**Corded robotic pool cleaner with supply box and caddy**

**Who and why**
- Owners of private pools up to 12 by 6 m and 2.5 m deep. They want floor and walls cleaned without attending to it, and one tidy set to wheel away.

**Cleaning**
- Cover the floor in a 2-hour cycle, at 10 m/min or more, and climb the walls.
- Draw at least 14 m³/h.
- Hold at least 2 litres of debris and keep back particles of 80 µm and larger.
- One adult empties it without tools and without turning it over.

**Power and safety**
- 230 V mains, CEE 7/7 plug, 200 W.
- No more than 30 V d.c. in the water (IEC 60364-7-702).
- The supply stands 3.5 m from the water, at the middle of a long side.
- Mains parts, lead and plug aside, sit at least 700 mm above the ground, in a splash-proof, V-0 enclosure.
- A 12 mm test finger must not reach the pump's moving parts, even with the filters exposed.

**Handling**
- Cleaner: 11 kg at most, dry. Whole set: 15 kg at most, without the floating cable.
- Lifted out full of water, it loads the hand with 300 N. Most of that water must run out within 30 s.
- Stored set: no more than 550 mm wide and 1,100 mm high, cables aside.
- One person wheels it; allow a 100 N pull at the top.

**Environment**
- Chlorinated water, full sun, sand and grit.

**Business**
- 20,000 sets a year.
- Factory cost aim: €260 a set.
- Processes and suppliers are open.

## Design

**What the pool asks for**

- Reach: 8.5 m to the far corner, 2.5 m down, 3.5 m back to the supply and 0.9 m up to it make 15.4 m. I take 18 m of floating cable.
- Coverage: two 135 mm brushes sweep 0.27 m. At 10 m/min that is 2.7 m²/min, so 72 m² takes 27 minutes, and two hours allow four passes.
- Lifting: 300 N is the cleaner plus about 21 litres of water.

**Decisions**

1. **24 V from a converter on land.** At 12 V the work current would double. Two cores of 2.5 mm² over 18 m have 0.25 Ω, so 24 V at 5.3 A loses 1.3 V, while 12 V at 10.6 A would lose 2.7 V. The 200 W converter gives 12.5 A for 5 s; both motors at their peak take 11.6 A.

2. **The pump blows upward.** A sideways outlet would leave nothing to press the cleaner on a wall. At 16 m³/h through about 2,000 mm² of open grille, thrust is 1,000 × 0.00444² / 0.0020 = 10 N. The estimated weight in water is 6 N, so climbing needs a friction of about 0.6. The motor gives 0.27 N m at 2,800 rpm, or 79 W of its 100 W, to a 57 mm propeller in a 60 mm duct.

3. **One gearmotor and no steering motor.** A second gearmotor would add 0.66 kg and another sealed shaft, and raise the peak current to 13.9 A, beyond the converter. The cost aim settles it. Instead a buoyant handle, set 9° off square, should turn the cleaner to a new heading as it leaves each wall. Coverage is then a matter of chance and needs pool tests.

4. **Toothed belts drive both rollers.** Open gears would grind sand. Drained and on dry ground, the wheels slip at 93 N × 0.8 × 0.051 m = 3.8 N m at the rollers, or 3.1 N m at the motor through 18 and 22 teeth. The gearmotor gives 3 N m, and 6 at its peak. That peak pulls the T10 belt with 6 / 0.0287 = 209 N, over about seven teeth. Idlers on eccentrics take up slack. The pulley runs in its own bush and takes the motor's torque through a loose square, so the bush, not the motor shaft, takes most of the belt's pull.

5. **One dry box for motors and board.** It lies across the middle, with a filter in front and one behind. Each shaft passes two lip seals in a brass housing, which also leads heat into the water: an estimated 18 K at the pump's 22 W. At 2.5 m the 3 mm floor of the box sees 0.5 × 0.025 × (82/3)² = 9 MPa. PP-GF30 breaks at about 80 MPa, half that at weld lines, so it carries this, and it stands the chlorine.

6. **Filters come out of the top.** Access from below would mean turning over a wet 9.5 kg machine. Two baskets with 60 µm pleated panels lift out by their ears. Rubber flaps keep the dirt in when the pump stops. While the lid is open, the duct has to keep fingers out. Plain spokes and bars with gaps just under 11 mm would let a finger's tapered tip through to the propeller's screw, 3 mm below the guard's top, and to the blades. So the guard is closed over the screw, and three rings on eight spokes, like the 32 bars round the intake, leave gaps under 4 mm. A tip rounded to a radius of 2 mm enters these by less than 2 mm; the blades lie 5.4 mm below the guard's top and 3.5 mm inside the bars. The outlet keeps about 1,640 mm² open, against 2,000 with plain spokes; what flow the closer guard costs is to be measured. The filter frames still need a rubber lip all round. Its section has to be worked out so that it stays shut under the flow, slips past the basket's rim and comes out by hand. The model below doesn't have it, and that holds up the release.

7. **Water leaves through the floor.** Two umbrella valves cover twelve 11 mm holes, 1,140 mm² in all. At a mean head of 50 mm that passes about 0.7 l/s, or 20 litres in 30 s if the rubber opens fully.

8. **The handle carries the lift.** In an upright lift each 10 mm pivot pin takes 150 N, which is 150 / (10 × 3.6) = 4 MPa on the side float's wall. The pull acts outside the float's screws and off their middle, so the nearer screw sees about 250 N. The hardest case is lifting with the handle still locked flat. With the centre of mass 90 mm below the pivots, the load acts 85 mm from them, and each lock pin takes 300 × 85 / 27 / 2 = 470 N, and each pivot pin about as much.

9. **The caddy holds the supply up.** A low box would be cheaper, but the brief wants mains parts above 700 mm. An aluminium post puts the case's lowest point at about 845 mm. It leans 12° forward, which brings the box's weight from behind the wheel axle to in front of it. A 100 N pull bends it with about 79 N m; at a section modulus of 1,690 mm³ that is 47 MPa.

**How each family is made**

- Injection moulding suits 20,000 sets. The shapes get draft, even walls and cored screw holes.
  - ASA where the sun reaches; ABS for chassis, side covers and duct.
  - PP for filters, wheels and caddy; PP-GF30 for box, cover and propeller. Sun embrittles plain PP, so wheels and caddy need a UV-stabilised grade, not specified yet.
  - Acetal pulleys and idlers on HDPE bushes and eccentrics, wetted by the pool.
  - PC-ABS V0 for the supply case and lid. They stand in the sun too, which makes plain PC-ABS brittle, so I specify a UV-stabilised V-0 grade rated for outdoor use, at a higher price.
- Side covers, side floats, handle halves and filters are each one shape used twice, which saves moulds.
- EPDM brushes, tyres, valves and box gasket are pressed. Flaps, screens and foam gaskets are die-cut.
- Roller tubes are sawn from extruded PVC, with the brush channel and pulley hexagon in the profile.
- Seal housings are forged, then turned. Pilot and seal seat are bored in one chucking, so the shaft runs true in its lips.
- Pivot and lock pins are cold-headed in 316. The output shaft is turned and milled.
- Bought: motors, belts, seals, converter, switch, sockets and plugs, filter panels, screws.

**Cables**

- A clamp under the cable tower takes the floating cable's pull. Behind it the cable lies slack to a sealed plug.
- The board's three plugs are of three series, so no lead fits another's header.
- Leads from the box's cover are long enough to be plugged in with the cover raised.

**Order of assembly**

1. Press the seals in, fit the motors to their housings, and mount these in box and cover. Add output shaft and board.
2. Lay the gasket, connect the leads, close the box with 14 screws and leak-test it. Add propeller and duct.
3. Press bushes and valves into the chassis; lower the motor unit in and fix it with screws from below.
4. Hold the rollers in place and plug the pulleys in. Add idlers, belts, side covers and wheels.
5. Join handle and side floats to the shell. Fit shell, nose, cable tower, filters and lid.
6. Build caddy and supply box, and stand the cleaner in its wells.

For service, the owner lifts out the filters and changes the slit brushes in place. The handle must be swung forward before the lid opens.

**Check against the brief**

| Target | Verdict |
|---|---|
| 10 m/min | To be tested: 43 rpm × 18/22 × 0.32 m = 11 at 24 V, but about 10.6 after the cable's loss; if short, the gearmotor needs a lower ratio |
| Floor in 2 h | To be tested; headings are random, and the side covers touch crests sharper than about 8° |
| Walls | To be tested; needs friction of 0.6, and more as the closer guard cuts the flow |
| 14 m³/h | To be tested; estimate 16, less the closer guard's loss |
| 2 litres | To be measured; estimate 2.6 free |
| 80 µm | Not met: the panels are 60 µm, but fines pass the 0.25 mm gaps at the frames' ends, and along their sides too once the flow lifts a frame by its 0.5 mm of play; each frame needs a rubber lip all round that seals against the basket's walls, and then a test, the baskets' bare feet included |
| Emptying | Met: from above, without tools |
| 230 V, 200 W, 30 V limit | Met: 24 × 5.3 / 0.94 = 135 W in work; 24 V in the water, from a converter ordered with a SELV output |
| Reach | Met: 18 m against 15.4 |
| Mains height | Met: about 845 mm |
| Splash-proof, V-0 | V-0 by material; sealing to be tested |
| Test finger | Met by calculation: the tip enters the guard's gaps by less than 2 mm and stops short of the blades; the screw is covered |
| 11 and 15 kg | To be weighed; estimates 9.5 and 13.5 |
| 300 N lift | To be tested, above all welds and lock holes |
| Draining in 30 s | To be tested |
| 550 by 1,100 mm | Met: 498 by about 960 |
| 100 N pull | Post 47 MPa, against a yield of about 170; its plastic sockets to be tested |
| Chlorine, sun, sand | Open: wheels and caddy need a UV-stabilised PP; seal housings and their nuts need a brass that resists dezincification, such as CW602N, and springs 316 for 304; acetal pulleys need a chlorine soak, belts and bushes a sand test |
| €260 | Not costed, which must be done before release; one gearmotor, shared shapes and moulded parts serve it |

**Weak spots still open:** the side covers clear the floor by 10 mm, so a crest sharper than about 8° touches them. Covers and lower belt runs must go up unless the buyer rules out such floors. The 50 mm idlers bend the belts backward, where T10 guides usually ask for about 80 mm; the belt maker must approve them for aramid cords, or they must grow. The seals are NBR in chlorinated water. Belts and seals need life tests. One M5 set screw passes the drive's torque to the output shaft. Friction aside, the 6 N m peak presses its tip's edge on the motor shaft's flat with 6 / 0.0019 = 3.2 kN, enough to dent it; the output shaft needs a D-shaped bore, and then a reversing test.

design.py (build123d, millimetres) builds the pieces and their assembly, and ends with product, the parts list, where each made piece names the folder of its shop programs. Its other words: bodies: what moves as one, the first standing still; joins: how the copies of a body hold; joints: a tree, each at 0 in the pose drawn; after: joints that move first; loose: taken away before the rest moves; stops: copies that meet at the end of a range; couples: gears, screws, belts and cables; springs: their two ends; cables: drawn only; order: each copy with the way it comes from, and how far; show: about six seconds of the product at work; beside: lies by the product; yearly: how many are made in a year; spec: the ratings, loads, sizes and flows of such a product; turn: leaves its place by turning; drives: what moves each axis; tools: tool points with their payload. Part 1 of 4:

FILE: design.py
"""Corded pool cleaning robot on its caddy, with the supply box."""

import math
from functools import cache

from build123d import *


# The cleaner's pieces are drawn in its own frame: x across, y to the rear, z up from under the wheels.
DRAFT = 1
FINE_DRAFT = 0.6
WALL = 3
LEAD_IN = 0.5
SKIN = 2.6  # wall of the lid, floats and handle
PILOT = {2.9: 2.3, 3.5: 2.8, 4.2: 3.4}  # cored holes for the thread-forming screws
CLEAR = {2.9: 3.2, 3.5: 3.9, 4.2: 4.6}
BOSS = {2.9: 6.5, 3.5: 7.5, 4.2: 9}
CLEAR_M4, CLEAR_M6, CLEAR_M12, CLEAR_M16 = 4.5, 6.6, 12.2, 16.2

# Chassis
TUB_X, TUB_Y = 142, 136
FLOOR_Z, LEDGE_Z, RIM_Z = 16, 143, 160
ARCH_R = 54
EAR_Y = 158
SLOT_Y, SLOT_LENGTH, SLOT_WIDTH = 71, 230, 14
VALVE_X = 36
FOOT_Z, FOOT_D = 52, 14
MOTOR_FEET = [(x, y) for x in (-80, 80) for y in (-25, 25)]
END_SCREWS = [(x, TUB_Y + 7) for x in (-110, 0, 110)]
SHELL_SCREWS = [(way * (TUB_X + 7), y) for way in (-1, 1) for y in (-80, 80)] + END_SCREWS
NOSE_SCREWS = [(x, -y) for x, y in END_SCREWS]

# Running gear
ROLLER_Y, ROLLER_Z = 140, 50
DRIVE_Z, IDLER_Y, IDLER_Z, IDLER_R = 105, 58, 104, 25
ECCENTRIC_D, ECCENTRIC_THROW, ECCENTRIC_LENGTH, ECCENTRIC_HEAD = 17, 1, 17.3, (19, 3)
POSTS = [(way * (IDLER_Y - ECCENTRIC_THROW), IDLER_Z) for way in (-1, 1)] + [(y, 45) for y in (-84, 84)]
AXLES = [(-ROLLER_Y, ROLLER_Z), (ROLLER_Y, ROLLER_Z), (0, DRIVE_Z)]
POST_D, POST_END = 11, 164.5
JOURNAL_D, DRIVE_JOURNAL_D = 16, 24
JOURNALS = list(zip(AXLES, (JOURNAL_D, JOURNAL_D, DRIVE_JOURNAL_D)))
BUSH_WALL, BUSH_FLANGE, BUSH_X, BUSH_LENGTH = 2, 4.4, 152, 13
PULLEY_X, PULLEY_WIDTH, PULLEY_WEB, PULLEY_FLANGE = 144, 20, 8.4, 3
BELT_PITCH, BELT_TEETH, BELT_WIDTH, BELT_X = 10, 84, 16, 146  # timing belt 16 T10/840, DIN 7721
BELT_LAND, BELT_BACK, TOOTH_HEIGHT, TOOTH_ROOT, TOOTH_TIP = 0.925, 1.075, 2.5, 5.3, 3.5  # land and back from the pitch line
DRIVE_TEETH, ROLLER_TEETH = 18, 22
COVER_X = 166
TUBE_D, TUBE_LENGTH, TUBE_HEX = 60, 275, 13
CHANNEL_FLOOR, CHANNEL_MOUTH, CHANNEL_WIDTH = 25, 9, 12  # the dovetail that the brushes hook into
BRUSH_LENGTH, BRUSH_FINS, BRUSH_R, FIN_SWEEP, BRUSH_SLIT = 135, 18, 52.5, 9, 2.6
WHEEL_X, WHEEL_WIDTH, WHEEL_HEX, HUB_R, TYRE_FINS = 171, 20, 11, 41, 36
TYRE_BEAD, TYRE_STRETCH = 0.6, 1.1
STUB_LENGTH, PLUG_LENGTH = 12, 22  # a roller pulley's outer and inner hexagon

# Motor unit
BOX_LEFT, BOX_RIGHT, BOX_Y, BOX_FLOOR, BOX_TOP = -124, 100, 44, 68, 150
FLANGE, FLANGE_THICK = 10, 4
BOX_SCREWS = [(x, y) for x in range(-100, 89, 47) for y in (-50, 50)] + [(x, y) for x in (-130, 106) for y in (-24, 24)]
GASKET_HEIGHT, GROOVE_DEPTH = 3, 2.3
SHAFT_D, SHAFT_FLAT = 8, 3  # the flat's distance from the axis
SEAL_D, SEAL_WIDTH = 16, 7  # lip seals 8 x 16 x 7
MOTOR_PCD, MOTOR_PILOT, PILOT_DEPTH = 35, 25, 2.5  # both motors have this face, with four M4 holes
MOTOR_CLEAR, HEAD_SEAT = 4.8, (8.4, 2.4)  # ISO 273 coarse, and as much room round the heads: the pilot alone centres a motor
MOTOR_HOLES = [(a * MOTOR_PCD / 2 / math.sqrt(2), b * MOTOR_PCD / 2 / math.sqrt(2)) for a in (-1, 1) for b in (-1, 1)]
HOUSING_D, HOUSING_FLATS, HOUSING_FLANGE, HOUSING_LENGTH, HOUSING_BORE, FORGE_DRAFT = 50, 42, 5, 22, 10, 3
SPIGOT_D, SPIGOT_PITCH, SPIGOT_THREAD = 25, 1.5, 8.5  # M25 x 1.5
PORT_D, PORT_END, GLAND_D, GLAND_DEPTH = 35, 15, 28.1, 5.5  # the boss round a spigot, with the gland for an O-ring 25 x 2
GEARBOX_X, GEARBOX_SHAFT, GEARMOTOR_D, SADDLE_X = 90, 38, 38, -8
OUTPUT_X, OUTPUT_LENGTH, COLLAR_D, SET_SCREW_AT, SET_SCREW = 113, 24, 18, 5.5, (5, 6)
SQUARE, SQUARE_LENGTH = 13, 13.5
BOARD_X, BOARD_Z, BOARD_SIZE, BOARD_THICK = -78, 79, (76, 70), 1.6
BOARD_HOLES = [(x, y) for x in (-33, 33) for y in (-30, 30)]
BOARD_PLUGS = [(-30, 4), (32, -12), (30, 12)]  # supply, gearmotor, pump: three series, so that each lead fits its own header only
PLUG_PITCHES, PLUG_HOLES, PLUG_HEIGHTS = (5.7, 3.96, 5.5), (1.8, 1.7, 1.4), (27, 16.5, 24)  # Mega-Fit, JST VH, Mini-Fit
INLET_PEG = (3.48, -5.62)  # the Mega-Fit header's locating peg, from its middle; it takes the same hole as its pins
PUMP_Y, PUMP_FACE, PUMP_LENGTH = 10, 200, 74
TOWER_TOP = PUMP_FACE + HOUSING_FLANGE + WALL
PROPELLER_Z, PROPELLER_D, PROPELLER_BORE, PROPELLER_BLADES = 223, 57, 12, 3
DUCT_D, DUCT_FLANGE, DUCT_Z, GUARD_Z, DUCT_TOP = 60, 35, 228, 240, 244
DUCT_GASKET, DUCT_GAP = (66, 3), 2.2  # outside and thickness; the lid squeezes it into the gap
DUCT_SCREWS = [(x, PUMP_Y + y) for x in (-30, 30) for y in (-26, 26)]
SOCKET_AT, SOCKET_FLAT = (76, 24), 7  # an M16 barrel with a flat
CABLE_D, CABLE_AT, CUP_Z = 11, (-121, 4), 216
CABLE_TAB, TAB_SWING, TAB_WALL, TAB_GAP = (-140.2, -101, 31), 191, 2.2, 0.5  # outer, inner and rear face; the radius of its front
TAB_FEET, TAB_FOOT_Z, TAB_FOOT = [(-120, -39), (-120, 38)], 163.5, 4
GROMMET_NECK, GROMMET_FLANGE, GROMMET_TAIL = 22, 2, 15
CLAMP_BORE, CLAMP_LENGTH, CLAMP_SCREW, CLAMP_EAR = 13.6, 16, 13, 3.5

# Filters
BASKET_X, BASKET_IN, BASKET_OUT, BASKET_TOP, BASKET_WALL = 126, 55.5, 132, 180, 2
WINDOW, WINDOW_Z, PLEAT_DEPTH = (216, 46), 142, 10
CHIMNEY, CHIMNEY_X, SUMP_Z, FLAP_Z = (61.7, 80.6), 118, 84, 108  # the inlet's outer faces; it stands above the sump
FLAP_STUDS, FLAP_Y, FLAP_SIZE = [(x, 61.6) for x in range(-110, 111, 44)], 70.4, (239, 23.2)
FLAP_THICK, FLAP_HOLE, FLAP_CORNER = 1, 2.6, 1
STUD_D, STUD_PROUD, STUD_HEAD = 2.5, 3.6, 5
SCREEN_Y, SCREEN_SIZE, SCREEN_THICK, DRAIN_SIZE, DRAINS = 86.6, (236, 11), 0.4, (54, 7), (-87, -29, 29, 87)
EAR_WIDTH, EAR_HEIGHT, FINGER_HOLE = 40, 27, (26, 17)
RIM_PLAY, LIP_DEPTH, LIP_LEAD = 0.25, 6, 1  # the frames' grooves over the baskets' rims
RAIL_Z, HOLD_X = 198, 55  # the lid's ribs stand over the frames' rails

# Shell and lid: rows of height, half width, half length and corner radius
DECK_Z = 163
SHELL_ROWS = [(30, 216.5, 190.5, 32), (42, 216.2, 190.1, 32), (58, 215.7, 189.5, 32), (82, 214.6, 188, 33), (106, 212.8, 184.5, 35), (127, 209, 177.5, 39), (144, 202, 168.5, 45), (156, 192, 160, 51), (DECK_Z, 181, 154, 55)]
ARCH_X, ARCH_Z = 197, 97  # the openings over the brushes
WHEEL_ARCH = (108, 128, 64)  # where the skirt starts and ends its rise over a wheel, and its height there
DECK_OPENING, DAM_X = (137.5, 133.5), 139
NOSE_VENT, LID_VENT, VENT_D = (-129, -156), (-146, -74), 2.4
NOSE_X, NOSE_Y, NOSE_Z, SEAM = 151, -120, 112, 0.4
LID_ROWS = [(DECK_Z, 174, 152, 55), (178, 171, 149, 55), (193, 164, 143, 54), (207, 153, 136, 52), (219, 138, 129, 49), (229, 119, 122, 44), (236, 98, 116, 38)]
PLINTH_Z = 246
LID_HINGE, STRIP_X = (159, 170), 113
LID_OPEN, STRIP_SCREW, HINGE_PIN, PIN_SEAT, HEEL_SHELF = 100, 95, (5, 18), 12, 17
PANEL_X, PANEL_Y, PANEL_BULGE, CROWN_Z, CROWN_R = 84, 105, 11, 271, 330
PANEL_SCREWS = [(x, y) for x in (-70, 70) for y in (-55, 55)]
LABEL_FIELD = (-34, 34, 58, 74)
FRAME_X, FRAME_Y, FRAME_Z, OUTLET_D, SPOKES = 41, 34, 266.5, 58, 16
SPOKE_Z = 265
GRILLE_SCREWS = [(32, PUMP_Y + 22), (-32, PUMP_Y - 22)]
LATCH_X, LATCH_FRONT, LATCH_REAR, LATCH_Z, SCOOP_Y = 58, -60, 17, 255, -88
LATCH_PIVOT, LATCH_OPEN, RECESS_Z = (-2, 258), 18, 249.2
HOOK_X, CATCH_Y, CATCH_PLAY, HOOK_TIP = 42.3, -4.5, 1.2, 212
LATCH_SPRINGS, SPRING_SEAT = [(-50.5, 10), (50.5, 10)], 263

# Side floats: rows of height, inner and outer x, half length, bulge and corner radius
FLOAT_ROWS = [(DECK_Z, 141, 189, 69, 10, 13), (178, 141.5, 188.4, 67.7, 10, 13), (197, 142.3, 187.2, 65.4, 9.6, 13), (225, 144.1, 182.7, 59.7, 6.8, 11.9), (236, 146.2, 177.7, 56.4, 4.3, 11.1), (244, 151, 169, 51, 1, 7)]
FLOAT_VENTS, FLOAT_GAP = [(160, -45), (160, 45)], 0.7
FLOAT_SCREWS, FLOAT_BOSS_Z, TOWER_BORE = [(160, -37), (160, 37)], 226, 11
CORE_X, CORE_SIZE = 162, (28, 56, 64)

# Handle, in its own frame: x along the pivot axis, y up the legs
PIVOT_Z, HANDLE_SKEW, HANDLE_LEAN, HANDLE_SWING = 188, -9, 42, 90
PAD_X, LEG_IN, LEG_OUT, GRIP_OUT, HANDLE_HALF = 192, 192.6, 204, 212.5, 12
BOW_AT, BOW_IN, BOW_OUT, GRIP_END, HANDLE_TOP = (76, 160), 111, 128, 95, 305
HANDLE_DOWELS, BULKHEAD = [(83, 287), (160, 244.5)], (40, 42)  # above the bulkheads the handle is sealed
GRIP_KEYS = [(5, 8.7), (60, 9.3)]  # they locate a grip for welding: angle on the bow, and height
PIVOT_D, PIVOT_LENGTH, PIVOT_HEAD, PIVOT_GROOVE = 10, 21, (15, 3), 16.2
LOCK_Y, LOCK_TRAVEL, LOCK_TIP = 27, 5.2, 188  # the index pins behind the knobs
LOCK_STEPS = [(6, 8.6), (8, 10.1), (6, 16.8), (4, 33)]  # diameter, and where it ends from the tip
LOCK_ANGLES = (-HANDLE_SWING, -HANDLE_LEAN, 0, HANDLE_LEAN, HANDLE_SWING)

# Caddy, in the frame of the floor
CLEANER_AT, CLEANER_TILT = (0, 18, 129), 22
BASE_X, BASE_FRONT, BASE_REAR, BASE_DECK, BASE_WALL = 218, -207, 205, 66, 3.5
CADDY_AXLE, CADDY_WHEEL_WIDTH, CADDY_WHEEL_X = (208, 75), 24, 220.5  # far enough back for the empty caddy to stand on a slope
AXLE_D, AXLE_LENGTH = 10, 498
CLIP_GROOVE, GROOVE_WIDTH, CLIP_THICK = 8, 1.05, 1  # DIN 6799, size 8
AXLE_GROOVE = CADDY_WHEEL_X + CADDY_WHEEL_WIDTH + 0.3
POST_Y, POST_FOOT, POST_SECTION, POST_WALL, POST_CORNER = 240, 108, (26, 40), 2, 9
POST_LEAN, POST_BEND_R, POST_RUNS = 12, 110, (80, 566, 50)
POST_BOLTS, KEY_HOLE = (30, 20), 13  # from the lower and the upper end
HOOK_AT, HOOK_BOTTOM, HOOK_LENGTH, HOOK_NOSE, HOOK_SCREWS = 557, -134, 143, -128, (-62, -120)
HOOK_NOTCH = (24, 11)  # half width and height, between the nose's two prongs

# Supply box, in its own frame: z up from its bottom
CASE_X, CASE_Y, BAND_X, BAND_Z, CASE_TOP, CAP_HEIGHT = 94, 84, 124, 50, 62, 12
BAND_CORNER, CASE_LIFT, CRADLE_RIM, CRADLE_DEPTH = 16, 7, -4, 54
CASE_TOWERS, CRADLE_SCREWS, SCREW_WELL = [(0, -71), (0, 71)], [(-55, 0), (55, 0)], 9.4
CASE_SCREWS = [(x, y) for x in (-109, 109) for y in (-34, 34)] + CASE_TOWERS
O_RING_D, O_RING_SEAT = 7.2, 1.15  # seats for O-rings 3.5 x 1.5
CONVERTER_Y, CONVERTER_Z, CONVERTER_SCREWS = 13, 11, [(x, y) for x in (-60, 60) for y in (-54, 54)]
OUTLET_AT, SWITCH_AT, GLAND_AT, MAINS_D = (-60, 22), (-60, 22), (109, 0), 6.5
PEG_AT, PEG_D, PEG_LENGTH = 12, 4, 1.5  # the switch's locating peg


def sin(degrees):
    return math.sin(math.radians(degrees))


def cos(degrees):
    return math.cos(math.radians(degrees))


def on_circle(centre, radius, degrees):
    return (centre[0] + radius * cos(degrees), centre[1] + radius * sin(degrees))


def level(z):
    """Sketch plane for x and y."""
    return Plane.XY.offset(z)


def side(x):
    """Sketch plane for y and z; it faces +x."""
    return Plane.YZ.offset(x)


def front(y):
    """Sketch plane for x and z; it faces -y."""
    return Plane.XZ.offset(-y)


def within(frame, plane):
    """A sketch plane, taken in another frame."""
    return Plane(frame * plane.location)


def discs(plane, diameter, *centres):
    with BuildSketch(plane) as sketch:
        with Locations(*centres or [(0, 0)]):
            Circle(diameter / 2)
    return sketch.sketch


def hexagon(plane, across_flats, turns=(0,)):
    with BuildSketch(plane) as sketch:
        for turn in turns:
            RegularPolygon(across_flats / 2, 6, major_radius=False, rotation=turn)
    return sketch.sketch


def flatted(plane, play=0, diameter=SHAFT_D, flat=SHAFT_FLAT):
    """Section of a motor shaft, or of a barrel, with its flat."""
    with BuildSketch(plane) as sketch:
        Circle(diameter / 2 + play)
        with Locations((flat + play, 0)):
            Rectangle(diameter, diameter, align=(Align.MIN, Align.CENTER), mode=Mode.SUBTRACT)
    return sketch.sketch


def socket_hole(plane, grow=0):
    return flatted(plane, grow, CLEAR_M16, SOCKET_FLAT + 0.1)


def span(plane, u0, u1, v0, v1, radius=0):
    """A rectangle between its edges."""
    with BuildSketch(plane) as sketch:
        with Locations(((u0 + u1) / 2, (v0 + v1) / 2)):
            RectangleRounded(abs(u1 - u0), abs(v1 - v0), radius) if radius else Rectangle(abs(u1 - u0), abs(v1 - v0))
    return sketch.sketch


def oblong(plane, half_u, half_v, radius=0):
    return span(plane, -half_u, half_u, -half_v, half_v, radius)


def spokes(plane, count, inner, outer, root, tip=None, start=0):
    """A ring of radial ribs or fins, root wide inside and tip wide outside."""
    with BuildSketch(plane) as sketch:
        with PolarLocations(0, count, start):
            Polygon((inner, -root / 2), (outer, -(tip or root) / 2), (outer, (tip or root) / 2), (inner, root / 2), align=None)
    return sketch.sketch


def outline(plane, *corners):
    """A closed outline. A corner is (u, v), or (u, v) of a point on an arc and then of its end; a radius may follow."""
    ends = [corner[2:] if len(corner) > 3 else corner for corner in corners]
    with BuildSketch(plane) as sketch:
        with BuildLine():
            for start, end, corner in zip(ends[-1:] + ends, ends, corners):
                ThreePointArc(start[:2], corner[:2], end[:2]) if len(corner) > 3 else Line(start[:2], end[:2])
        make_face()
        for end in ends:
            if len(end) == 3:
                fillet(sketch.vertices().sort_by_distance((*end[:2], 0))[0], end[2])
    return sketch.sketch


def symmetric(plane, *half):
    """An outline that is symmetric about v, from the corners of its right half."""
    left = []
    for corner, after in zip(half[::-1], ((), *half[:0:-1])):
        end = corner[2:] if len(corner) > 3 else corner
        left.append((*((-after[0], after[1]) if len(after) > 3 else ()), -end[0], *end[1:]))
    return outline(plane, *half, *left)


def barrel(plane, half_x, half_y, bulge, radius):
    """A four-sided outline whose long sides bulge, and whose ends bulge a little."""
    x, y = half_x - bulge, half_y - 2
    return outline(plane, (0, -half_y, x, -y, radius), (half_x, 0, x, y, radius), (0, half_y, -x, y, radius), (-half_x, 0, -x, -y, radius))


def drafted(sketch, depth, angle=DRAFT):
    """A sketch extruded so that it narrows by the draft angle; a negative depth goes against its plane."""
    solids = []
    for face in sketch.faces():
        way = face.normal_at() * math.copysign(1, depth)
        solid = extrude(face, abs(depth), dir=way, mode=Mode.PRIVATE).solid()
        walls = [wall for wall in solid.faces() if abs(wall.normal_at().dot(way)) < 0.5]
        solids.append(solid.draft(walls, Plane(face.center(), z_dir=way), angle) if angle else solid)
    return Part(Compound(solids).wrapped)


def pad(sketch, depth, angle=DRAFT):
    add(drafted(sketch, depth, angle))


def pocket(sketch, depth, angle=0):
    add(drafted(sketch, depth, angle), mode=Mode.SUBTRACT)


def trim(sketch, depth, angle=0):
    add(drafted(sketch, depth, angle), mode=Mode.INTERSECT)


def turned(*corners):
    """Revolves a half section, given as radius and height, about z."""
    revolve(outline(Plane.XZ, *corners), Axis.Z)


def inset(rows, wall, run):
    """For each row of a lofted skin: the height and the inset of its inner face. run gives a row's mean half size."""
    steps = []
    for k, row in enumerate(rows):
        below, above = rows[max(k - 1, 0)], rows[min(k + 1, len(rows) - 1)]
        lean = math.atan2(run(below) - run(above), above[0] - below[0])
        drop = wall if row is rows[-1] else wall * math.sin(lean) if k else bool(wall)
        steps.append((row[0] - drop, wall * math.cos(lean) * (0.6 if row is rows[-1] else 1)))
    return steps


def skin(rows, wall=0):
    """A smooth body through rounded rectangles; with a wall, the room inside it."""
    steps = inset(rows, wall, lambda row: (row[1] + row[2]) / 2)
    return loft([oblong(level(z), row[1] - step, row[2] - step, row[3] - step) for row, (z, step) in zip(rows, steps)], mode=Mode.PRIVATE)


def crown(top, radius):
    """A ball whose highest point lies on z."""
    return Solid.make_sphere(radius, Plane((0, 0, top - radius), x_dir=(0, 0, -1), z_dir=(1, 0, 0)))


# ---------------------------------------------------------------- chassis and running gear


def tub_section(plane, wall, top):
    """The tub from the side: a floor between two arches that clear the brushes."""
    arch, centre, end = ARCH_R + wall, (ROLLER_Y, ROLLER_Z), TUB_Y - wall
    meet = math.degrees(math.acos((end - ROLLER_Y) / arch))
    neck = on_circle(centre, arch, 176)
    return symmetric(plane, (neck[0] - 1.5, FLOOR_Z + wall, 5 - wall), neck, (*on_circle(centre, arch, 135), *on_circle(centre, arch, meet)), (end + (top - 105) * 0.013, top))


def tub_room(wall=WALL):
    with BuildPart() as room:
        extrude(tub_section(side(0), wall, RIM_Z + 1), TUB_X, both=True)
        trim(oblong(level(FLOOR_Z), TUB_X - wall - 0.7, 2 * TUB_Y), RIM_Z, -FINE_DRAFT)
        pocket(discs(level(FLOOR_Z), FOOT_D + 2 * wall, *MOTOR_FEET), FOOT_Z - FLOOR_Z - WALL + wall, 2)
    return room.part


def make_chassis():
    with BuildPart() as chassis:
        # Side walls, whose ears carry the rollers
        extrude(symmetric(side(0), (84, FLOOR_Z + 1), (EAR_Y - 1, 32, 14), (EAR_Y + 1, LEDGE_Z + WALL)), TUB_X, both=True)
        pocket(oblong(level(FLOOR_Z), TUB_X - 2.4, 2 * TUB_Y), RIM_Z, FINE_DRAFT)
        extrude(tub_section(side(0), 0, LEDGE_Z + WALL), TUB_X, both=True)
        # Ledge and rim, with the bosses for shell and nose
        pad(oblong(level(LEDGE_Z), TUB_X + 12.5, TUB_Y + 12.5, 4), WALL)
        pad(oblong(level(LEDGE_Z + WALL), TUB_X + 0.6, TUB_Y + 0.7, 2), RIM_Z - LEDGE_Z - WALL)
        for x, y in SHELL_SCREWS + NOSE_SCREWS:
            tie = (x - 1, x + 1, y * 0.94, y) if abs(y) > TUB_Y else (x * 0.94, x, y - 1, y + 1)
            pad(span(level(LEDGE_Z + WALL), *tie), 11)
        pad(discs(level(LEDGE_Z + WALL), BOSS[4.2], *SHELL_SCREWS, *NOSE_SCREWS), RIM_Z - LEDGE_Z - WALL)
        pocket(discs(level(RIM_Z), PILOT[4.2], *SHELL_SCREWS, *NOSE_SCREWS), -14.5, FINE_DRAFT)
        # Bush seats and the posts for idlers and side covers
        for way in (1, -1):
            pad(discs(side(way * (TUB_X - 1)), ECCENTRIC_D + 5, *POSTS[:2]), way * (PULLEY_X - TUB_X + 1))
            pad(discs(side(way * (TUB_X - 1)), POST_D, *POSTS), way * (POST_END - TUB_X + 1), FINE_DRAFT)
            pocket(discs(side(way * POST_END), PILOT[4.2], *POSTS), way * (TUB_X - POST_END), FINE_DRAFT)
            for centre, journal in JOURNALS:
                bore = journal + 2 * BUSH_WALL
                pad(discs(side(way * (TUB_X - 1)), bore + 5.4, centre), way * (BUSH_X - 2 - TUB_X + 1))
                pocket(discs(side(way * (BUSH_X - 2)), bore, centre), -way * BUSH_LENGTH, FINE_DRAFT)
                pocket(discs(side(way * (BUSH_X - 2)), bore + 2 * LEAD_IN, centre), -way * (LEAD_IN + 0.1), 45)
        add(tub_room(), mode=Mode.SUBTRACT)
        # Floor: towers for the motor unit, suction slots, basket ribs and drain holes
        pocket(discs(level(FLOOR_Z), FOOT_D, *MOTOR_FEET), FOOT_Z - FLOOR_Z - WALL, 2)
        pocket(discs(level(FOOT_Z), CLEAR[4.2], *MOTOR_FEET), -WALL)
        for way in (1, -1):
            pocket(span(level(FLOOR_Z), -SLOT_LENGTH / 2, SLOT_LENGTH / 2, way * (SLOT_Y - SLOT_WIDTH / 2), way * (SLOT_Y + SLOT_WIDTH / 2), 4), WALL)
            pad(span(level(FLOOR_Z + WALL), -CHIMNEY_X - 1, CHIMNEY_X + 1, way * (CHIMNEY[0] - 1.8), way * (CHIMNEY[0] + 0.2)), 9)
            for end in (1, -1):
                pad(span(level(FLOOR_Z + WALL), end * (CHIMNEY_X - 0.2), end * (CHIMNEY_X + 2), way * (CHIMNEY[0] - 1.5), way * (CHIMNEY[1] - 1.1)), 18, FINE_DRAFT)
            valve = (way * VALVE_X, 0)
            pocket(discs(level(FLOOR_Z), 6, valve), WALL)
            pocket(discs(level(FLOOR_Z), 11, *[on_circle(valve, 15, turn) for turn in range(0, 360, 60)]), WALL)
    return chassis.part


def make_bush(journal=JOURNAL_D):
    """Water-lubricated; z = 0 is its outer face. The pulley's web keeps its flange on the seat."""
    with BuildPart() as bush:
        pad(discs(level(-2), journal + 2 * BUSH_WALL + 0.08), 2 - BUSH_LENGTH, FINE_DRAFT)
        chamfer(bush.faces().sort_by(Axis.Z)[0].edges(), LEAD_IN)
        extrude(discs(level(0), journal + 2 * BUSH_FLANGE), -2)
        pocket(discs(level(0), journal + 0.3), -BUSH_LENGTH, FINE_DRAFT)
        pocket(discs(level(0), journal + 1.1), -0.6, 45)
    return bush.part


def make_drive_bush():
    return make_bush(DRIVE_JOURNAL_D)


def make_drain_valve():
    """Umbrella valve: the pump sucks it shut, and the water's weight opens it when the cleaner is lifted out."""
    with BuildPart() as valve:
        turned((0, -3), (8, -3), (24, -1.2), (24, 0), (3, 0), (3, WALL), (3.7, WALL), (3.7, WALL + 1), (2, WALL + 5), (0, WALL + 5))
    return valve.part


def pitch_radius(teeth):
    return teeth * BELT_PITCH / (2 * math.pi)


def pulley_rim(teeth, hub):
    """Flanged rim with T10 grooves, on a ribbed web. The side cover guides the belt's other edge."""
    radius = pitch_radius(teeth) - BELT_LAND
    with BuildPart() as rim:
        pad(discs(level(1.6), 2 * radius), PULLEY_WIDTH - 1.6, FINE_DRAFT)
        pocket(spokes(level(1.6), teeth, radius - TOOTH_HEIGHT - 0.1, radius + 0.5, TOOTH_TIP + 0.2, TOOTH_ROOT + 1.2), PULLEY_WIDTH, -FINE_DRAFT)
        extrude(discs(level(0), 2 * (radius + PULLEY_FLANGE)), 1.6)
        pocket(discs(level(0), 2 * radius - 9.2), PULLEY_WEB, FINE_DRAFT)
        pocket(discs(level(PULLEY_WIDTH), 2 * radius - 9.4), PULLEY_WEB + 2.8 - PULLEY_WIDTH, FINE_DRAFT)
        pad(spokes(level(PULLEY_WEB + 2.8), 6, hub / 2 - 1.5, radius - 4, 1.8, start=180 / teeth), 6)
    return rim.part


def make_drive_pulley():
    """On the right the output shaft's square drives it, with 9 MPa at the peak torque; on the left it only returns the belt."""
    hub_end, stub_end = OUTPUT_X + OUTPUT_LENGTH - SQUARE_LENGTH + 1 - PULLEY_X, WHEEL_X - PULLEY_X - 2
    with BuildPart() as pulley:
        add(pulley_rim(DRIVE_TEETH, DRIVE_JOURNAL_D))
        pad(discs(level(PULLEY_WEB), DRIVE_JOURNAL_D), hub_end - PULLEY_WEB, FINE_DRAFT)
        pocket(oblong(level(hub_end), SQUARE / 2 + 0.2, SQUARE / 2 + 0.2, 1), SQUARE_LENGTH - 0.5, FINE_DRAFT)
        chamfer(pulley.faces().sort_by(Axis.Z)[0].edges(), LEAD_IN)
        pad(discs(level(PULLEY_WEB), DRIVE_JOURNAL_D), stub_end - PULLEY_WEB, FINE_DRAFT)
        pocket(discs(level(stub_end), DRIVE_JOURNAL_D - 6), hub_end + SQUARE_LENGTH + 2.5 - stub_end, FINE_DRAFT)
    return pulley.part


def make_roller_pulley():
    """Its inner hexagon plugs into the roller tube, and its outer one carries a wheel. The side cover keeps it in."""
    inner, outer = TUBE_LENGTH / 2 - PULLEY_X, WHEEL_X - PULLEY_X
    with BuildPart() as pulley:
        add(pulley_rim(ROLLER_TEETH, JOURNAL_D))
        pad(discs(level(PULLEY_WEB), JOURNAL_D), inner - PULLEY_WEB, FINE_DRAFT)
        pad(hexagon(level(inner), TUBE_HEX), -PLUG_LENGTH, FINE_DRAFT)
        pad(discs(level(PULLEY_WEB), JOURNAL_D), outer - PULLEY_WEB, FINE_DRAFT)
        pad(hexagon(level(outer), WHEEL_HEX), STUB_LENGTH, FINE_DRAFT)
        for end in (0, -1):
            chamfer(pulley.faces().sort_by(Axis.Z)[end].edges(), LEAD_IN)
        pocket(discs(level(inner - PLUG_LENGTH), 9.6), outer - 4 - inner + PLUG_LENGTH, FINE_DRAFT)
        pocket(discs(level(outer + STUB_LENGTH), PILOT[4.2]), -STUB_LENGTH - 2, FINE_DRAFT)
    return pulley.part


def make_idler():
    bore, hub = ECCENTRIC_D / 2, ECCENTRIC_LENGTH - 0.4
    with BuildPart() as idler:
        turned((bore - 0.03, 0), (bore + 2.2, 0), (bore + 2.5, 9), (IDLER_R - 2.7, 9), (IDLER_R - 2.5, 0), (IDLER_R, 0),
               (IDLER_R - 0.2, PULLEY_WIDTH), (IDLER_R - 2.5, PULLEY_WIDTH), (IDLER_R - 2.7, 11.5), (bore + 2.5, 11.5), (bore + 2.4, hub), (bore + 0.15, hub))
    return idler.part


def make_eccentric():
    """An idler runs on it. Turned on its post, the two of a side take up 4 mm of belt; the side cover's socket then locks its hexagon."""
    head = level(ECCENTRIC_LENGTH)
    with BuildPart() as eccentric:
        pad(discs(head, ECCENTRIC_D, (ECCENTRIC_THROW, 0)), -ECCENTRIC_LENGTH, FINE_DRAFT)
        chamfer(eccentric.faces().sort_by(Axis.Z)[0].edges(), 0.3)
        pad(hexagon(head, ECCENTRIC_HEAD[0]), ECCENTRIC_HEAD[1])
        pocket(discs(level(0), POST_D + 0.1), ECCENTRIC_LENGTH + ECCENTRIC_HEAD[1], FINE_DRAFT)
    return eccentric.part


# The wheels that the belt meets in turn: y, z and pitch radius, negative where its back runs on them
BELT_WHEELS = [(ROLLER_Y, ROLLER_Z, pitch_radius(ROLLER_TEETH)), (IDLER_Y, IDLER_Z, -IDLER_R - BELT_BACK), (0, DRIVE_Z, pitch_radius(DRIVE_TEETH)),
               (-IDLER_Y, IDLER_Z, -IDLER_R - BELT_BACK), (-ROLLER_Y, ROLLER_Z, pitch_radius(ROLLER_TEETH))]


def wraps(wheels):
    """For each wheel: the angle at which a band runs on, and the angle that it wraps."""
    leaves = [math.degrees(math.atan2(b[1] - a[1], b[0] - a[0]) - math.acos((a[2] - b[2]) / math.dist(a[:2], b[:2]))) for a, b in zip(wheels, wheels[1:] + wheels[:1])]
    return [(leaves[k - 1], (leaves[k] - leaves[k - 1]) % math.copysign(360, wheel[2])) for k, wheel in enumerate(wheels)]


def band(plane, wheels, offset=0):
    """The outline of a band that is stretched round wheels."""
    corners = []
    for wheel, (start, wrap) in zip(wheels, wraps(wheels)):
        corners += [on_circle(wheel, wheel[2] + offset, start), (*on_circle(wheel, wheel[2] + offset, start + wrap / 2), *on_circle(wheel, wheel[2] + offset, start + wrap))]
    return outline(plane, *corners)


def belt_teeth():
    """Each tooth's place on the pitch line with the angle of its back, and for each wheel the angle at which the first tooth lies on it."""
    teeth, angles, run, turns = [], [], 0, wraps(BELT_WHEELS)
    for wheel, after, (start, wrap) in zip(BELT_WHEELS, BELT_WHEELS[1:] + BELT_WHEELS[:1], turns):
        angles.append(start + math.degrees(run / wheel[2]))
        while run < math.radians(wrap) * wheel[2]:
            angle = start + math.degrees(run / wheel[2])
            teeth.append((on_circle(wheel, wheel[2], angle), angle))
            run += BELT_PITCH
        run -= math.radians(wrap) * wheel[2]
        ends = [on_circle(w, w[2], start + wrap) for w in (wheel, after)]
        while run < math.dist(*ends):
            teeth.append((on_circle(ends[0], run, start + wrap + 90), start + wrap))
            run += BELT_PITCH
        run -= math.dist(*ends)
    return teeth[:BELT_TEETH], angles


COVER_WHEELS = [(ROLLER_Y, ROLLER_Z, 39), (IDLER_Y, DRIVE_Z + 6, 27), (-IDLER_Y, DRIVE_Z + 6, 27), (-ROLLER_Y, ROLLER_Z, 39)]
COVER_RIM = 14


def make_side_cover():
    with BuildPart() as cover:
        pad(band(side(COVER_X - COVER_RIM), COVER_WHEELS, 1.8), COVER_RIM + WALL)
        fillet(cover.faces().sort_by(Axis.X)[-1].edges(), 2.5)
        pocket(band(side(COVER_X - COVER_RIM), COVER_WHEELS, -0.8), COVER_RIM, DRAFT)
        # Ribs between the belt's runs, twelve-point sockets for the eccentrics, screw seats and thrust rings
        for y in (-45, 0, 45):
            pad(span(side(COVER_X), y - 0.9, y + 0.9, 24, 70), -9)
        pad(span(side(COVER_X), POSTS[2][0] + 9, POSTS[3][0] - 9, POSTS[2][1] - 0.9, POSTS[2][1] + 0.9), -8)
        pad(discs(side(COVER_X), ECCENTRIC_HEAD[0] + 7, *POSTS[:2]), -4)
        for centre in POSTS[:2]:
            pocket(hexagon(side(COVER_X - 4).shift_origin((COVER_X - 4, *centre)), ECCENTRIC_HEAD[0] + 0.3, (0, 30)), 4, DRAFT)
        pad(discs(side(COVER_X), POST_D + 5, *POSTS), POST_END - COVER_X)
        for centre, journal in JOURNALS:
            radius = pitch_radius(ROLLER_TEETH if centre[0] else DRIVE_TEETH) - 4.7
            add(drafted(discs(side(COVER_X), 2 * radius + 2, centre), -1.7, 0) - drafted(discs(side(COVER_X), 2 * radius - 2, centre), -1.7, 0))
            pocket(discs(side(COVER_X), journal + 0.6, centre), WALL)
        pocket(discs(side(POST_END), CLEAR[4.2], *POSTS), 2 * WALL)
    return cover.part


def tube_keys(plane):
    return [spokes(plane, 1, TUBE_D / 2 - 1, TUBE_D / 2 + 2, 3, start=turn) for turn in (90, 180, 270)]


def dovetail(plane, floor=CHANNEL_FLOOR):
    return spokes(plane, 1, floor, TUBE_D / 2, CHANNEL_WIDTH - (floor - CHANNEL_FLOOR) * 0.6, CHANNEL_MOUTH)


def make_roller_tube():
    """An extruded profile: keys and a dovetail channel outside for the brushes, a hexagon inside for the pulleys. It floods."""
    end = level(-TUBE_LENGTH / 2)
    with BuildPart() as tube:
        extrude(discs(end, TUBE_D), TUBE_LENGTH)
        pocket(discs(end, TUBE_D - 5), TUBE_LENGTH)
        for key in tube_keys(end):
            extrude(key, TUBE_LENGTH)
        extrude(spokes(end, 1, CHANNEL_FLOOR - 2.2, TUBE_D / 2 - 2, CHANNEL_WIDTH + 5), TUBE_LENGTH)
        pocket(dovetail(end), TUBE_LENGTH)
        extrude(spokes(end, 3, TUBE_HEX / 2, TUBE_D / 2 - 1, 2, start=30), TUBE_LENGTH)
        extrude(hexagon(end, TUBE_HEX + 5), TUBE_LENGTH)
        pocket(hexagon(end, TUBE_HEX - 0.08), TUBE_LENGTH)
    return tube.part


def make_brush():
    """A slit sleeve, stretched round the tube and hooked into its channel by two lips, so that the owner changes it in place.
    Its swept fins stand 1.5 proud of the fitted tyres; they bend on the floor and wipe it as they spring back."""
    root, tip = TUBE_D / 2 + 3, on_circle((0, 0), BRUSH_R, FIN_SWEEP)
    with BuildPart() as brush:
        extrude(discs(level(0), TUBE_D + 8), BRUSH_LENGTH)
        with BuildSketch():
            with PolarLocations(0, BRUSH_FINS, 180 / BRUSH_FINS):
                Polygon((root, -1.4), (tip[0] + 0.1, tip[1] - 0.7), (tip[0] - 0.1, tip[1] + 0.7), (root, 1.4), align=None)
        extrude(amount=BRUSH_LENGTH)
        pocket(discs(level(0), TUBE_D - 0.6), BRUSH_LENGTH)
        for key in tube_keys(level(0)):
            pocket(key, BRUSH_LENGTH)
        extrude(dovetail(level(0), CHANNEL_FLOOR + 0.4), BRUSH_LENGTH)
        pocket(spokes(level(0), 1, CHANNEL_FLOOR, root + 2, 2 * BRUSH_SLIT, BRUSH_SLIT), BRUSH_LENGTH)
    return brush.part


def make_wheel():
    """The bead on its rim bites into the tyre."""
    seat, middle, bead = STUB_LENGTH + WALL, WHEEL_WIDTH / 2, HUB_R + TYRE_BEAD
    rim = [(HUB_R - 0.1, 0), (HUB_R, middle - 2), (bead, middle - 0.8), (bead, middle + 0.8), (HUB_R, middle + 2), (HUB_R - 0.1, WHEEL_WIDTH)]
    with BuildPart() as wheel:
        turned((0, 0), (9, 0), (9.3, STUB_LENGTH), (HUB_R - 2.7, STUB_LENGTH), (HUB_R - 2.4, 0), *rim, (HUB_R - 2.5, WHEEL_WIDTH), (HUB_R - 2.7, seat), (0, seat))
        pad(spokes(level(STUB_LENGTH), 6, 8, HUB_R - 2, 1.8), -10)
        pocket(hexagon(level(0), WHEEL_HEX + 0.1), STUB_LENGTH, FINE_DRAFT)
        pocket(discs(level(STUB_LENGTH), CLEAR[4.2]), WALL)
    return wheel.part


def make_tyre():
    """Stretched by 3% onto its wheel, which takes its tread out by 1 mm; drawn free."""
    with BuildPart() as tyre:
        extrude(discs(level(0), 2 * HUB_R + 7), WHEEL_WIDTH)
        extrude(spokes(level(0), TYRE_FINS, HUB_R + 3, ROLLER_Z, 4.2, 2.2), WHEEL_WIDTH)
        pocket(discs(level(0), 2 * (HUB_R - TYRE_STRETCH)), WHEEL_WIDTH)
    return tyre.part


# ---------------------------------------------------------------- motor unit


def box_plan(z, grow):
    return span(level(z), BOX_LEFT - grow, BOX_RIGHT + grow, -BOX_Y - grow, BOX_Y + grow, 9 + grow)


def box_ring(z, height, half_width):
    """A ring along the line of the motor box's gasket."""
    return drafted(box_plan(z, half_width), height, 0) - drafted(box_plan(z, -half_width), height, 0)


def port(face):
    """The hole for a seal housing's spigot, and the gland for its O-ring; face is the outside of the boss."""
    with BuildPart() as room:
        pad(discs(face, GLAND_D + 0.1), -GLAND_DEPTH, FINE_DRAFT)
        pad(discs(face, GLAND_D + 1.3), -0.8, 45)
        pad(discs(face.offset(-GLAND_DEPTH), SPIGOT_D + 0.3), HOUSING_FLANGE + GLAND_DEPTH - PORT_END, FINE_DRAFT)
    return room.part


DRIVE_PORT = Plane((GEARBOX_X + PORT_END, 0, DRIVE_Z), x_dir=(0, 1, 0), z_dir=(1, 0, 0))
PUMP_PORT = Plane((0, PUMP_Y, PUMP_FACE + PORT_END))


def make_motor_box():
    inner_floor, seat = BOX_FLOOR + WALL, GEARBOX_X + HOUSING_FLANGE
    board_bosses = [(BOARD_X + x, y) for x, y in BOARD_HOLES]
    with BuildPart() as box:
        pad(box_plan(BOX_TOP, 0), BOX_FLOOR - BOX_TOP)
        fillet(box.faces().sort_by(Axis.Z)[0].edges(), 4)
        pad(box_plan(BOX_TOP, FLANGE + 0.5), -FLANGE_THICK)
        pad(discs(level(BOX_TOP - FLANGE_THICK), BOSS[3.5], *BOX_SCREWS), -10)
        pad(discs(level(BOX_FLOOR), BOSS[4.2], *MOTOR_FEET), FOOT_Z - BOX_FLOOR)
        pad(discs(side(BOX_RIGHT - 2), PORT_D, (0, DRIVE_Z)), GEARBOX_X + PORT_END - BOX_RIGHT + 2)
        pocket(box_plan(BOX_TOP, -WALL), inner_floor - BOX_TOP, DRAFT)
        add(box_ring(BOX_TOP, -GROOVE_DEPTH, 1.8), mode=Mode.SUBTRACT)
        add(port(DRIVE_PORT), mode=Mode.SUBTRACT)
        # Two upright ribs seat the seal housing square, two cheeks take its torque, and a saddle carries the gearmotor's tail
        for way in (1, -1):
            pad(span(level(inner_floor), seat, BOX_RIGHT - 2.5, way * 16.5, way * 19), DRIVE_Z + 18 - inner_floor, 0)
            pad(span(level(inner_floor), GEARBOX_X, BOX_RIGHT - 2.5, way * (HOUSING_FLATS / 2 + 0.1), way * (HOUSING_FLATS / 2 + 3.1)), DRIVE_Z + 14 - inner_floor, FINE_DRAFT)
        saddle = drafted(span(level(inner_floor), SADDLE_X - 1.2, SADDLE_X + 1.2, -14, 14), 19, FINE_DRAFT)
        add(saddle - drafted(discs(side(SADDLE_X - 2), GEARMOTOR_D + 0.6, (0, DRIVE_Z)), 4, 0))
        pad(discs(level(inner_floor), BOSS[2.9], *board_bosses), BOARD_Z - inner_floor)
        pocket(discs(level(BOARD_Z), PILOT[2.9], *board_bosses), -8.6, FINE_DRAFT)
        pocket(discs(level(BOX_TOP), PILOT[3.5], *BOX_SCREWS), -12.6, FINE_DRAFT)
        pocket(discs(level(FOOT_Z), PILOT[4.2], *MOTOR_FEET), 15, FINE_DRAFT)
    return box.part


def make_box_gasket():
    with BuildPart() as gasket:
        add(box_ring(0, GASKET_HEIGHT, 1.15))
    return gasket.part


def tower_plan(z, wall):
    return span(level(z), wall - 46, 46 - wall, wall - 24, BOX_Y - wall, 16 - wall)


def make_motor_cover():
    deck, ceiling = BOX_TOP + FLANGE_THICK, TOWER_TOP - WALL
    with BuildPart() as cover:
        pad(box_plan(BOX_TOP, FLANGE + 0.5), FLANGE_THICK)
        pad(tower_plan(BOX_TOP, 0), TOWER_TOP - BOX_TOP)
        fillet(cover.faces().sort_by(Axis.Z)[-1].edges(), 2)
        pocket(tower_plan(BOX_TOP, WALL), ceiling - BOX_TOP, DRAFT)
        for x0, x1, y in ((-92, -44, -8), (-92, -44, 28), (44, BOX_RIGHT - 4, -8), (44, BOX_RIGHT - 4, 6)):
            pad(span(level(deck), x0, x1, y - 1.1, y + 1.1), 8)
        # Boss and cheeks for the pump's seal housing, posts for the duct, bosses and rests for the cable tower
        pad(discs(level(TOWER_TOP), PORT_D, (0, PUMP_Y)), PUMP_FACE + PORT_END - TOWER_TOP)
        add(port(PUMP_PORT), mode=Mode.SUBTRACT)
        for way in (1, -1):
            pad(span(level(ceiling), way * (HOUSING_FLATS / 2 + 0.3), way * (HOUSING_FLATS / 2 + 2.5), PUMP_Y - 12, PUMP_Y + 12), -4)
        pad(discs(level(ceiling + 1), BOSS[3.5], *DUCT_SCREWS), DUCT_Z - ceiling - 1)
        pocket(discs(level(DUCT_Z), PILOT[3.5], *DUCT_SCREWS), TOWER_TOP + 2 - DUCT_Z, FINE_DRAFT)
        pad(discs(level(deck), BOSS[3.5], *TAB_FEET), TAB_FOOT_Z - deck)
        for x, y in TAB_FEET:
            rest = y - math.copysign(8, y)
            pad(span(level(deck), x - 5, x + 8, rest - 1.3, rest + 1.3), TAB_FOOT_Z - deck)
        pocket(discs(level(TAB_FOOT_Z), PILOT[3.5], *TAB_FEET), -11.5, FINE_DRAFT)
        pocket(socket_hole(Plane((*SOCKET_AT, deck))), -FLANGE_THICK, FINE_DRAFT)
        pocket(discs(level(deck), CLEAR[3.5], *BOX_SCREWS), -FLANGE_THICK)
    return cover.part


SEAL_SEAT, SEAL_LEAD_IN, SPIGOT_CHAMFER = PILOT_DEPTH + 2 * SEAL_WIDTH, (0.4, 1), 1


def housing_plan(z, grow=0):
    x, radius = HOUSING_FLATS / 2 + grow, HOUSING_D / 2 + grow
    y = math.sqrt(radius ** 2 - x ** 2)
    return outline(level(z), (x, y, 3 + grow), (0, radius, -x, y, 3 + grow), (-x, -y, 3 + grow), (0, -radius, x, -y, 3 + grow))


def make_seal_housing():
    """z = 0 is the face that a motor is screwed to. The motor's pilot and both seals sit in one bore, and the spigot stands out
    through the box and leads the motor's heat into the water: about 0.8 K/W, or 18 K at the pump's 22 W."""
    pilot, seal, spigot, hole = MOTOR_PILOT / 2, SEAL_D / 2, SPIGOT_D / 2, HOUSING_BORE / 2
    with BuildPart() as housing:
        pad(housing_plan(0), HOUSING_FLANGE, FORGE_DRAFT)
        turned((0, HOUSING_FLANGE), (spigot, HOUSING_FLANGE), (spigot, HOUSING_LENGTH - SPIGOT_CHAMFER), (spigot - SPIGOT_CHAMFER, HOUSING_LENGTH), (0, HOUSING_LENGTH))
        bore = outline(Plane.XZ, (0, 0), (pilot + LEAD_IN, 0), (pilot, LEAD_IN), (pilot, PILOT_DEPTH), (seal + SEAL_LEAD_IN[0], PILOT_DEPTH), (seal, PILOT_DEPTH + SEAL_LEAD_IN[1]),
                       (seal, SEAL_SEAT), (hole, SEAL_SEAT), (hole, HOUSING_LENGTH), (0, HOUSING_LENGTH))
        revolve(bore, Axis.Z, mode=Mode.SUBTRACT)
        pocket(discs(level(0), MOTOR_CLEAR, *MOTOR_HOLES), HOUSING_FLANGE)
        pocket(discs(level(HOUSING_FLANGE), HEAD_SEAT[0], *MOTOR_HOLES), -HEAD_SEAT[1])
    return housing.part


SHAFT_CHAMFER = 0.5


def make_output_shaft():
    """Sits on the gearmotor's shaft outside the seals. Its square has play in the pulley, which runs in a bush of its own."""
    bore, collar = SHAFT_D / 2, COLLAR_D / 2
    with BuildPart() as shaft:
        turned((bore, SHAFT_CHAMFER), (bore + SHAFT_CHAMFER, 0), (collar - SHAFT_CHAMFER, 0), (collar, SHAFT_CHAMFER), (collar, OUTPUT_LENGTH - 1), (collar - 1, OUTPUT_LENGTH), (bore, OUTPUT_LENGTH))
        pocket(spokes(level(OUTPUT_LENGTH), 4, SQUARE / 2, COLLAR_D, SQUARE), -SQUARE_LENGTH)
        pocket(discs(side(0), SET_SCREW[0], (0, SET_SCREW_AT)), COLLAR_D)
    return shaft.part


def make_control_board():
    with BuildPart() as board:
        extrude(oblong(level(0), BOARD_SIZE[0] / 2, BOARD_SIZE[1] / 2), BOARD_THICK)
        pocket(discs(level(0), CLEAR[2.9], *BOARD_HOLES), BOARD_THICK)
        for (x, y), pitch, hole in zip(BOARD_PLUGS, PLUG_PITCHES, PLUG_HOLES):
            pocket(discs(level(0), hole, (x, y + pitch / 2), (x, y - pitch / 2)), BOARD_THICK)
        pocket(discs(Plane((*BOARD_PLUGS[0], 0)), PLUG_HOLES[0], INLET_PEG), BOARD_THICK)
    return board.part


BLADE_SWEEP, BLADE_RISE, BLADE_THICK, BLADE_Z = -68, 12, 2.4, 1.2  # a left-hand pitch of 64


def blade(outer, below, above):
    """A helical band about the propeller's hub, measured from the underside of a blade."""
    sections = []
    for k in range(7):
        z = BLADE_Z + BLADE_RISE * k / 6
        sections.append(span(Plane.XZ.rotated((0, 0, BLADE_SWEEP * k / 6)), 6, outer, z - below, z + above))
    return loft(sections, mode=Mode.PRIVATE)


def make_propeller():
    top = PROPELLER_BORE + WALL
    with BuildPart() as propeller:
        pad(discs(level(0), 15), top + 1, FINE_DRAFT)
        with PolarLocations(0, PROPELLER_BLADES):
            # Under each blade the hub's draft runs the other way
            add(blade(10, top, BLADE_THICK / 2) - drafted(discs(level(-1), 14), top + 2, -FINE_DRAFT), mode=Mode.SUBTRACT)
            add(blade(PROPELLER_D / 2, 0, BLADE_THICK))
        pocket(flatted(level(0), 0.14), PROPELLER_BORE, FINE_DRAFT)
        pocket(discs(level(PROPELLER_BORE), CLEAR_M4), WALL)
        pocket(discs(level(top), 9), 1)
    return propeller.part

def make_duct():
    """Shroud of the propeller; the latch's hooks catch under its two wings. With the lid open, the rings over it
    and the bars round its intake leave gaps of less than 4, which stop a finger's tip short of the blades."""
    pump, guard = (0, PUMP_Y), Plane((0, PUMP_Y, GUARD_Z))
    with BuildPart() as duct:
        pad(span(level(DUCT_Z), -36, 36, PUMP_Y - DUCT_FLANGE, PUMP_Y + DUCT_FLANGE, 8), WALL)
        pad(span(level(DUCT_Z), -50, 50, CATCH_Y, PUMP_Y + 12, 2), WALL)
        pad(discs(level(DUCT_Z), DUCT_D + 5.4, pump), DUCT_TOP - DUCT_Z)
        pad(span(level(DUCT_Z + WALL), -49, 49, PUMP_Y - 1, PUMP_Y + 1), 7)
        pad(spokes(Plane((*pump, DUCT_Z)), 2 * SPOKES, DUCT_FLANGE - 3, DUCT_FLANGE, 2.8, start=90 / SPOKES), TOWER_TOP + 1.5 - DUCT_Z, FINE_DRAFT)
        pocket(discs(level(DUCT_Z), DUCT_D + 0.2, pump), GUARD_Z - DUCT_Z, FINE_DRAFT)
        pocket(discs(level(DUCT_Z), DUCT_D + 3, pump), 2, 40)
        pocket(discs(guard, OUTLET_D), DUCT_TOP - GUARD_Z, -FINE_DRAFT)
        pad(spokes(guard, SPOKES // 2, 8, OUTLET_D / 2 + 0.5, 1.4), DUCT_TOP - GUARD_Z)
        for radius in (13.6, 19, 24.4):
            add(drafted(discs(guard, 2 * radius + 1.6), DUCT_TOP - GUARD_Z) - drafted(discs(guard, 2 * radius - 1.6), DUCT_TOP - GUARD_Z, -DRAFT))
        pad(discs(guard, 18), DUCT_TOP - GUARD_Z)
        pocket(discs(guard, 14), 2.2, DRAFT)  # room for the propeller's screw, closed above it
        pocket(discs(level(DUCT_Z), CLEAR[3.5], *DUCT_SCREWS), WALL)
    return duct.part


def make_duct_gasket():
    """Self-adhesive soft foam between duct and grille; it takes up the scatter in the lid's height."""
    with BuildPart() as gasket:
        extrude(discs(level(0), DUCT_GASKET[0]), DUCT_GASKET[1])
        pocket(discs(level(0), OUTLET_D), DUCT_GASKET[1])
    return gasket.part


def tower_skin(grow=0, open_by=0):
    """The cable tower's sides; its front follows the arc that the lid's notch swings on."""
    sections = []
    for z in (RIM_Z + 1, 190, 215, 240):
        step = (z - TAB_FOOT_Z) * sin(FINE_DRAFT) - grow
        outer, inner, rear = CABLE_TAB[0] + step - open_by, CABLE_TAB[1] - step, CABLE_TAB[2] - step
        fore = LID_HINGE[0] - math.sqrt((TAB_SWING + grow) ** 2 - (z - RIM_Z) ** 2)
        sections.append(outline(level(z), (outer, fore, 3 + grow), (inner, fore, 11 + grow), (inner, rear, 11 + grow), (outer, rear, 3 + grow)))
    return loft(sections, mode=Mode.PRIVATE)


def cable_tower_body(wall=0):
    with BuildPart() as body:
        add(tower_skin(-wall))
        add(lid_dome(wall), mode=Mode.INTERSECT)
        trim(oblong(level(TAB_FOOT_Z - bool(wall)), 2 * TUB_X, TUB_Y), PLINTH_Z)
        pocket(discs(level(CUP_Z - wall), 27 + 2 * wall, CABLE_AT), 40, -DRAFT)
    return body.part


def tower_arch(grow=0):
    """The opening in the tower's inner corner that the cable leaves by."""
    return drafted(span(level(TAB_FOOT_Z - 2), -110 - grow, -96, -40, -6 + grow), 17 + grow)


def make_cable_tower():
    """Closes the lid's notch and takes the cable's pull."""
    x, y0, y1 = TAB_FEET[0][0], TAB_FEET[0][1] - 6, TAB_FEET[1][1] + 6
    foot = TAB_FOOT_Z + TAB_FOOT
    with BuildPart() as tower:
        add(cable_tower_body())
        pad(span(level(TAB_FOOT_Z), x - 7.5, x + 7.5, y0, y1, 1), TAB_FOOT)
        slope = drafted(outline(side(x - 10), (y0 + 2, foot), (y1 - 2, foot), (y1 - 14.5, foot + 16), (y0 + 15.5, foot + 16)), 20, 0)
        for way in (1, -1):
            add(drafted(span(level(foot), x + way * 5, x + way * 7, y0, y1), 16, FINE_DRAFT) & slope)  # gussets
        add(cable_tower_body(TAB_WALL), mode=Mode.SUBTRACT)
        add(tower_arch(), mode=Mode.SUBTRACT)
        pocket(discs(level(CUP_Z), GROMMET_NECK, CABLE_AT), -TAB_WALL)
        pocket(discs(level(TAB_FOOT_Z), CLEAR[3.5], *TAB_FEET), TAB_FOOT, FINE_DRAFT)
    return tower.part


def make_cable_clamp():
    """Two of these are screwed face to face, and squeeze the grommet's tail and the cable in it by 1.4. They bear under the tower's cup."""
    half = CLAMP_LENGTH / 2
    with BuildPart() as clamp:
        extrude(discs(front(half), CLAMP_BORE + 5.4), CLAMP_LENGTH)
        trim(oblong(level(0), CLAMP_SCREW, half), CLAMP_BORE, DRAFT)
        pad(oblong(level(0), CLAMP_SCREW + 5, half, 3), CLAMP_EAR)
        pad(discs(level(CLAMP_EAR), BOSS[3.5], (-CLAMP_SCREW, 0)), 7)
        pocket(discs(front(half), CLAMP_BORE), CLAMP_LENGTH)
        pocket(discs(level(0), CLEAR[3.5], (CLAMP_SCREW, 0)), CLAMP_EAR, FINE_DRAFT)
        pocket(discs(level(0), PILOT[3.5], (-CLAMP_SCREW, 0)), CLAMP_EAR + 7, FINE_DRAFT)
    return clamp.part


# ---------------------------------------------------------------- filters


BASKET_LEAN = FINE_DRAFT + 0.1
BASKET_Y = (BASKET_IN + BASKET_OUT) / 2
WINDOW_PLANE = Plane((0, BASKET_IN + BASKET_WALL + (BASKET_TOP - WINDOW_Z) * sin(BASKET_LEAN), WINDOW_Z), x_dir=(1, 0, 0), z_dir=(0, -cos(BASKET_LEAN), -sin(BASKET_LEAN)))
FRAME_PLANE = Plane((0, BASKET_Y, BASKET_TOP))
FILTER_FRAME_Y = BASKET_OUT - BASKET_Y + RIM_PLAY + BASKET_WALL


def basket_body(wall=0):
    """The rear basket's bin: it follows the tub's arch down to the sump, and has a ledge for the flap."""
    centre, arch = (ROLLER_Y, ROLLER_Z), ARCH_R + WALL + 0.6 + wall
    floor, ledge, top = SUMP_Z + wall, FLAP_Z - BASKET_WALL + wall, BASKET_TOP + bool(wall)
    on_arch = on_circle(centre, arch, 180 - math.degrees(math.asin((floor - ROLLER_Z) / arch)))
    with BuildPart() as body:
        section = outline(side(0), (CHIMNEY[0] + wall, floor), on_arch, (*on_circle(centre, arch, 120), *on_circle(centre, arch, 99 + wall)), (BASKET_OUT - wall, top),
                          (BASKET_IN + wall, top), (BASKET_IN + wall + (top - ledge) * sin(BASKET_LEAN), ledge), (CHIMNEY[0] + wall - (ledge - floor) * sin(FINE_DRAFT), ledge))
        extrude(section, BASKET_X, both=True)
        trim(oblong(level(top), BASKET_X - wall, 2 * TUB_Y), -BASKET_TOP, FINE_DRAFT)
    return body.part


def chimney_room(grow=0):
    """The inlet's passage, from the flap's seat down to the suction slot."""
    x = CHIMNEY_X - BASKET_WALL + grow
    return drafted(span(level(FLAP_Z), -x, x, CHIMNEY[0] + 1.5 - grow, CHIMNEY[1] - BASKET_WALL + grow), FLOOR_Z + WALL - FLAP_Z, FINE_DRAFT)


def finger_hole(x, grow=0):
    half, low = FINGER_HOLE[0] / 2 + grow, BASKET_TOP + 4 - grow
    return span(side(x), BASKET_Y - half, BASKET_Y + half, low, low + FINGER_HOLE[1] + 2 * grow, 5 + grow)


def make_filter_basket(staked=True):
    """Lifted out by its two ears. The flap throws the dirt over the chimney's wall into the sump, which drains through its screen.
    The studs are heat-staked over the flap."""
    with BuildPart() as basket:
        add(basket_body())
        add(basket_body(BASKET_WALL), mode=Mode.SUBTRACT)
        for end in (FLAP_Z, FLOOR_Z + WALL):
            pad(span(level(SUMP_Z), -CHIMNEY_X, CHIMNEY_X, *CHIMNEY), end - SUMP_Z, FINE_DRAFT)
        add(chimney_room(), mode=Mode.SUBTRACT)
        for x in DRAINS:
            pocket(oblong(Plane((x, SCREEN_Y, SUMP_Z)), DRAIN_SIZE[0] / 2, DRAIN_SIZE[1] / 2, 1.5), BASKET_WALL)
        extrude(oblong(WINDOW_PLANE, WINDOW[0] / 2, WINDOW[1] / 2, 4), WALL, both=True, mode=Mode.SUBTRACT)
        for way in (1, -1):
            pad(span(level(BASKET_TOP), way * (BASKET_X - BASKET_WALL), way * BASKET_X, BASKET_Y - EAR_WIDTH / 2, BASKET_Y + EAR_WIDTH / 2), EAR_HEIGHT, FINE_DRAFT)
            pocket(finger_hole(way * BASKET_X), -way * BASKET_WALL)
        pad(discs(level(FLAP_Z), STUD_D, *FLAP_STUDS), FLAP_THICK + (0 if staked else STUD_PROUD), 0)
        if staked:
            pad(discs(level(FLAP_Z + FLAP_THICK), STUD_HEAD, *FLAP_STUDS), STUD_PROUD * (STUD_D / STUD_HEAD) ** 2, 0)
    return basket.part
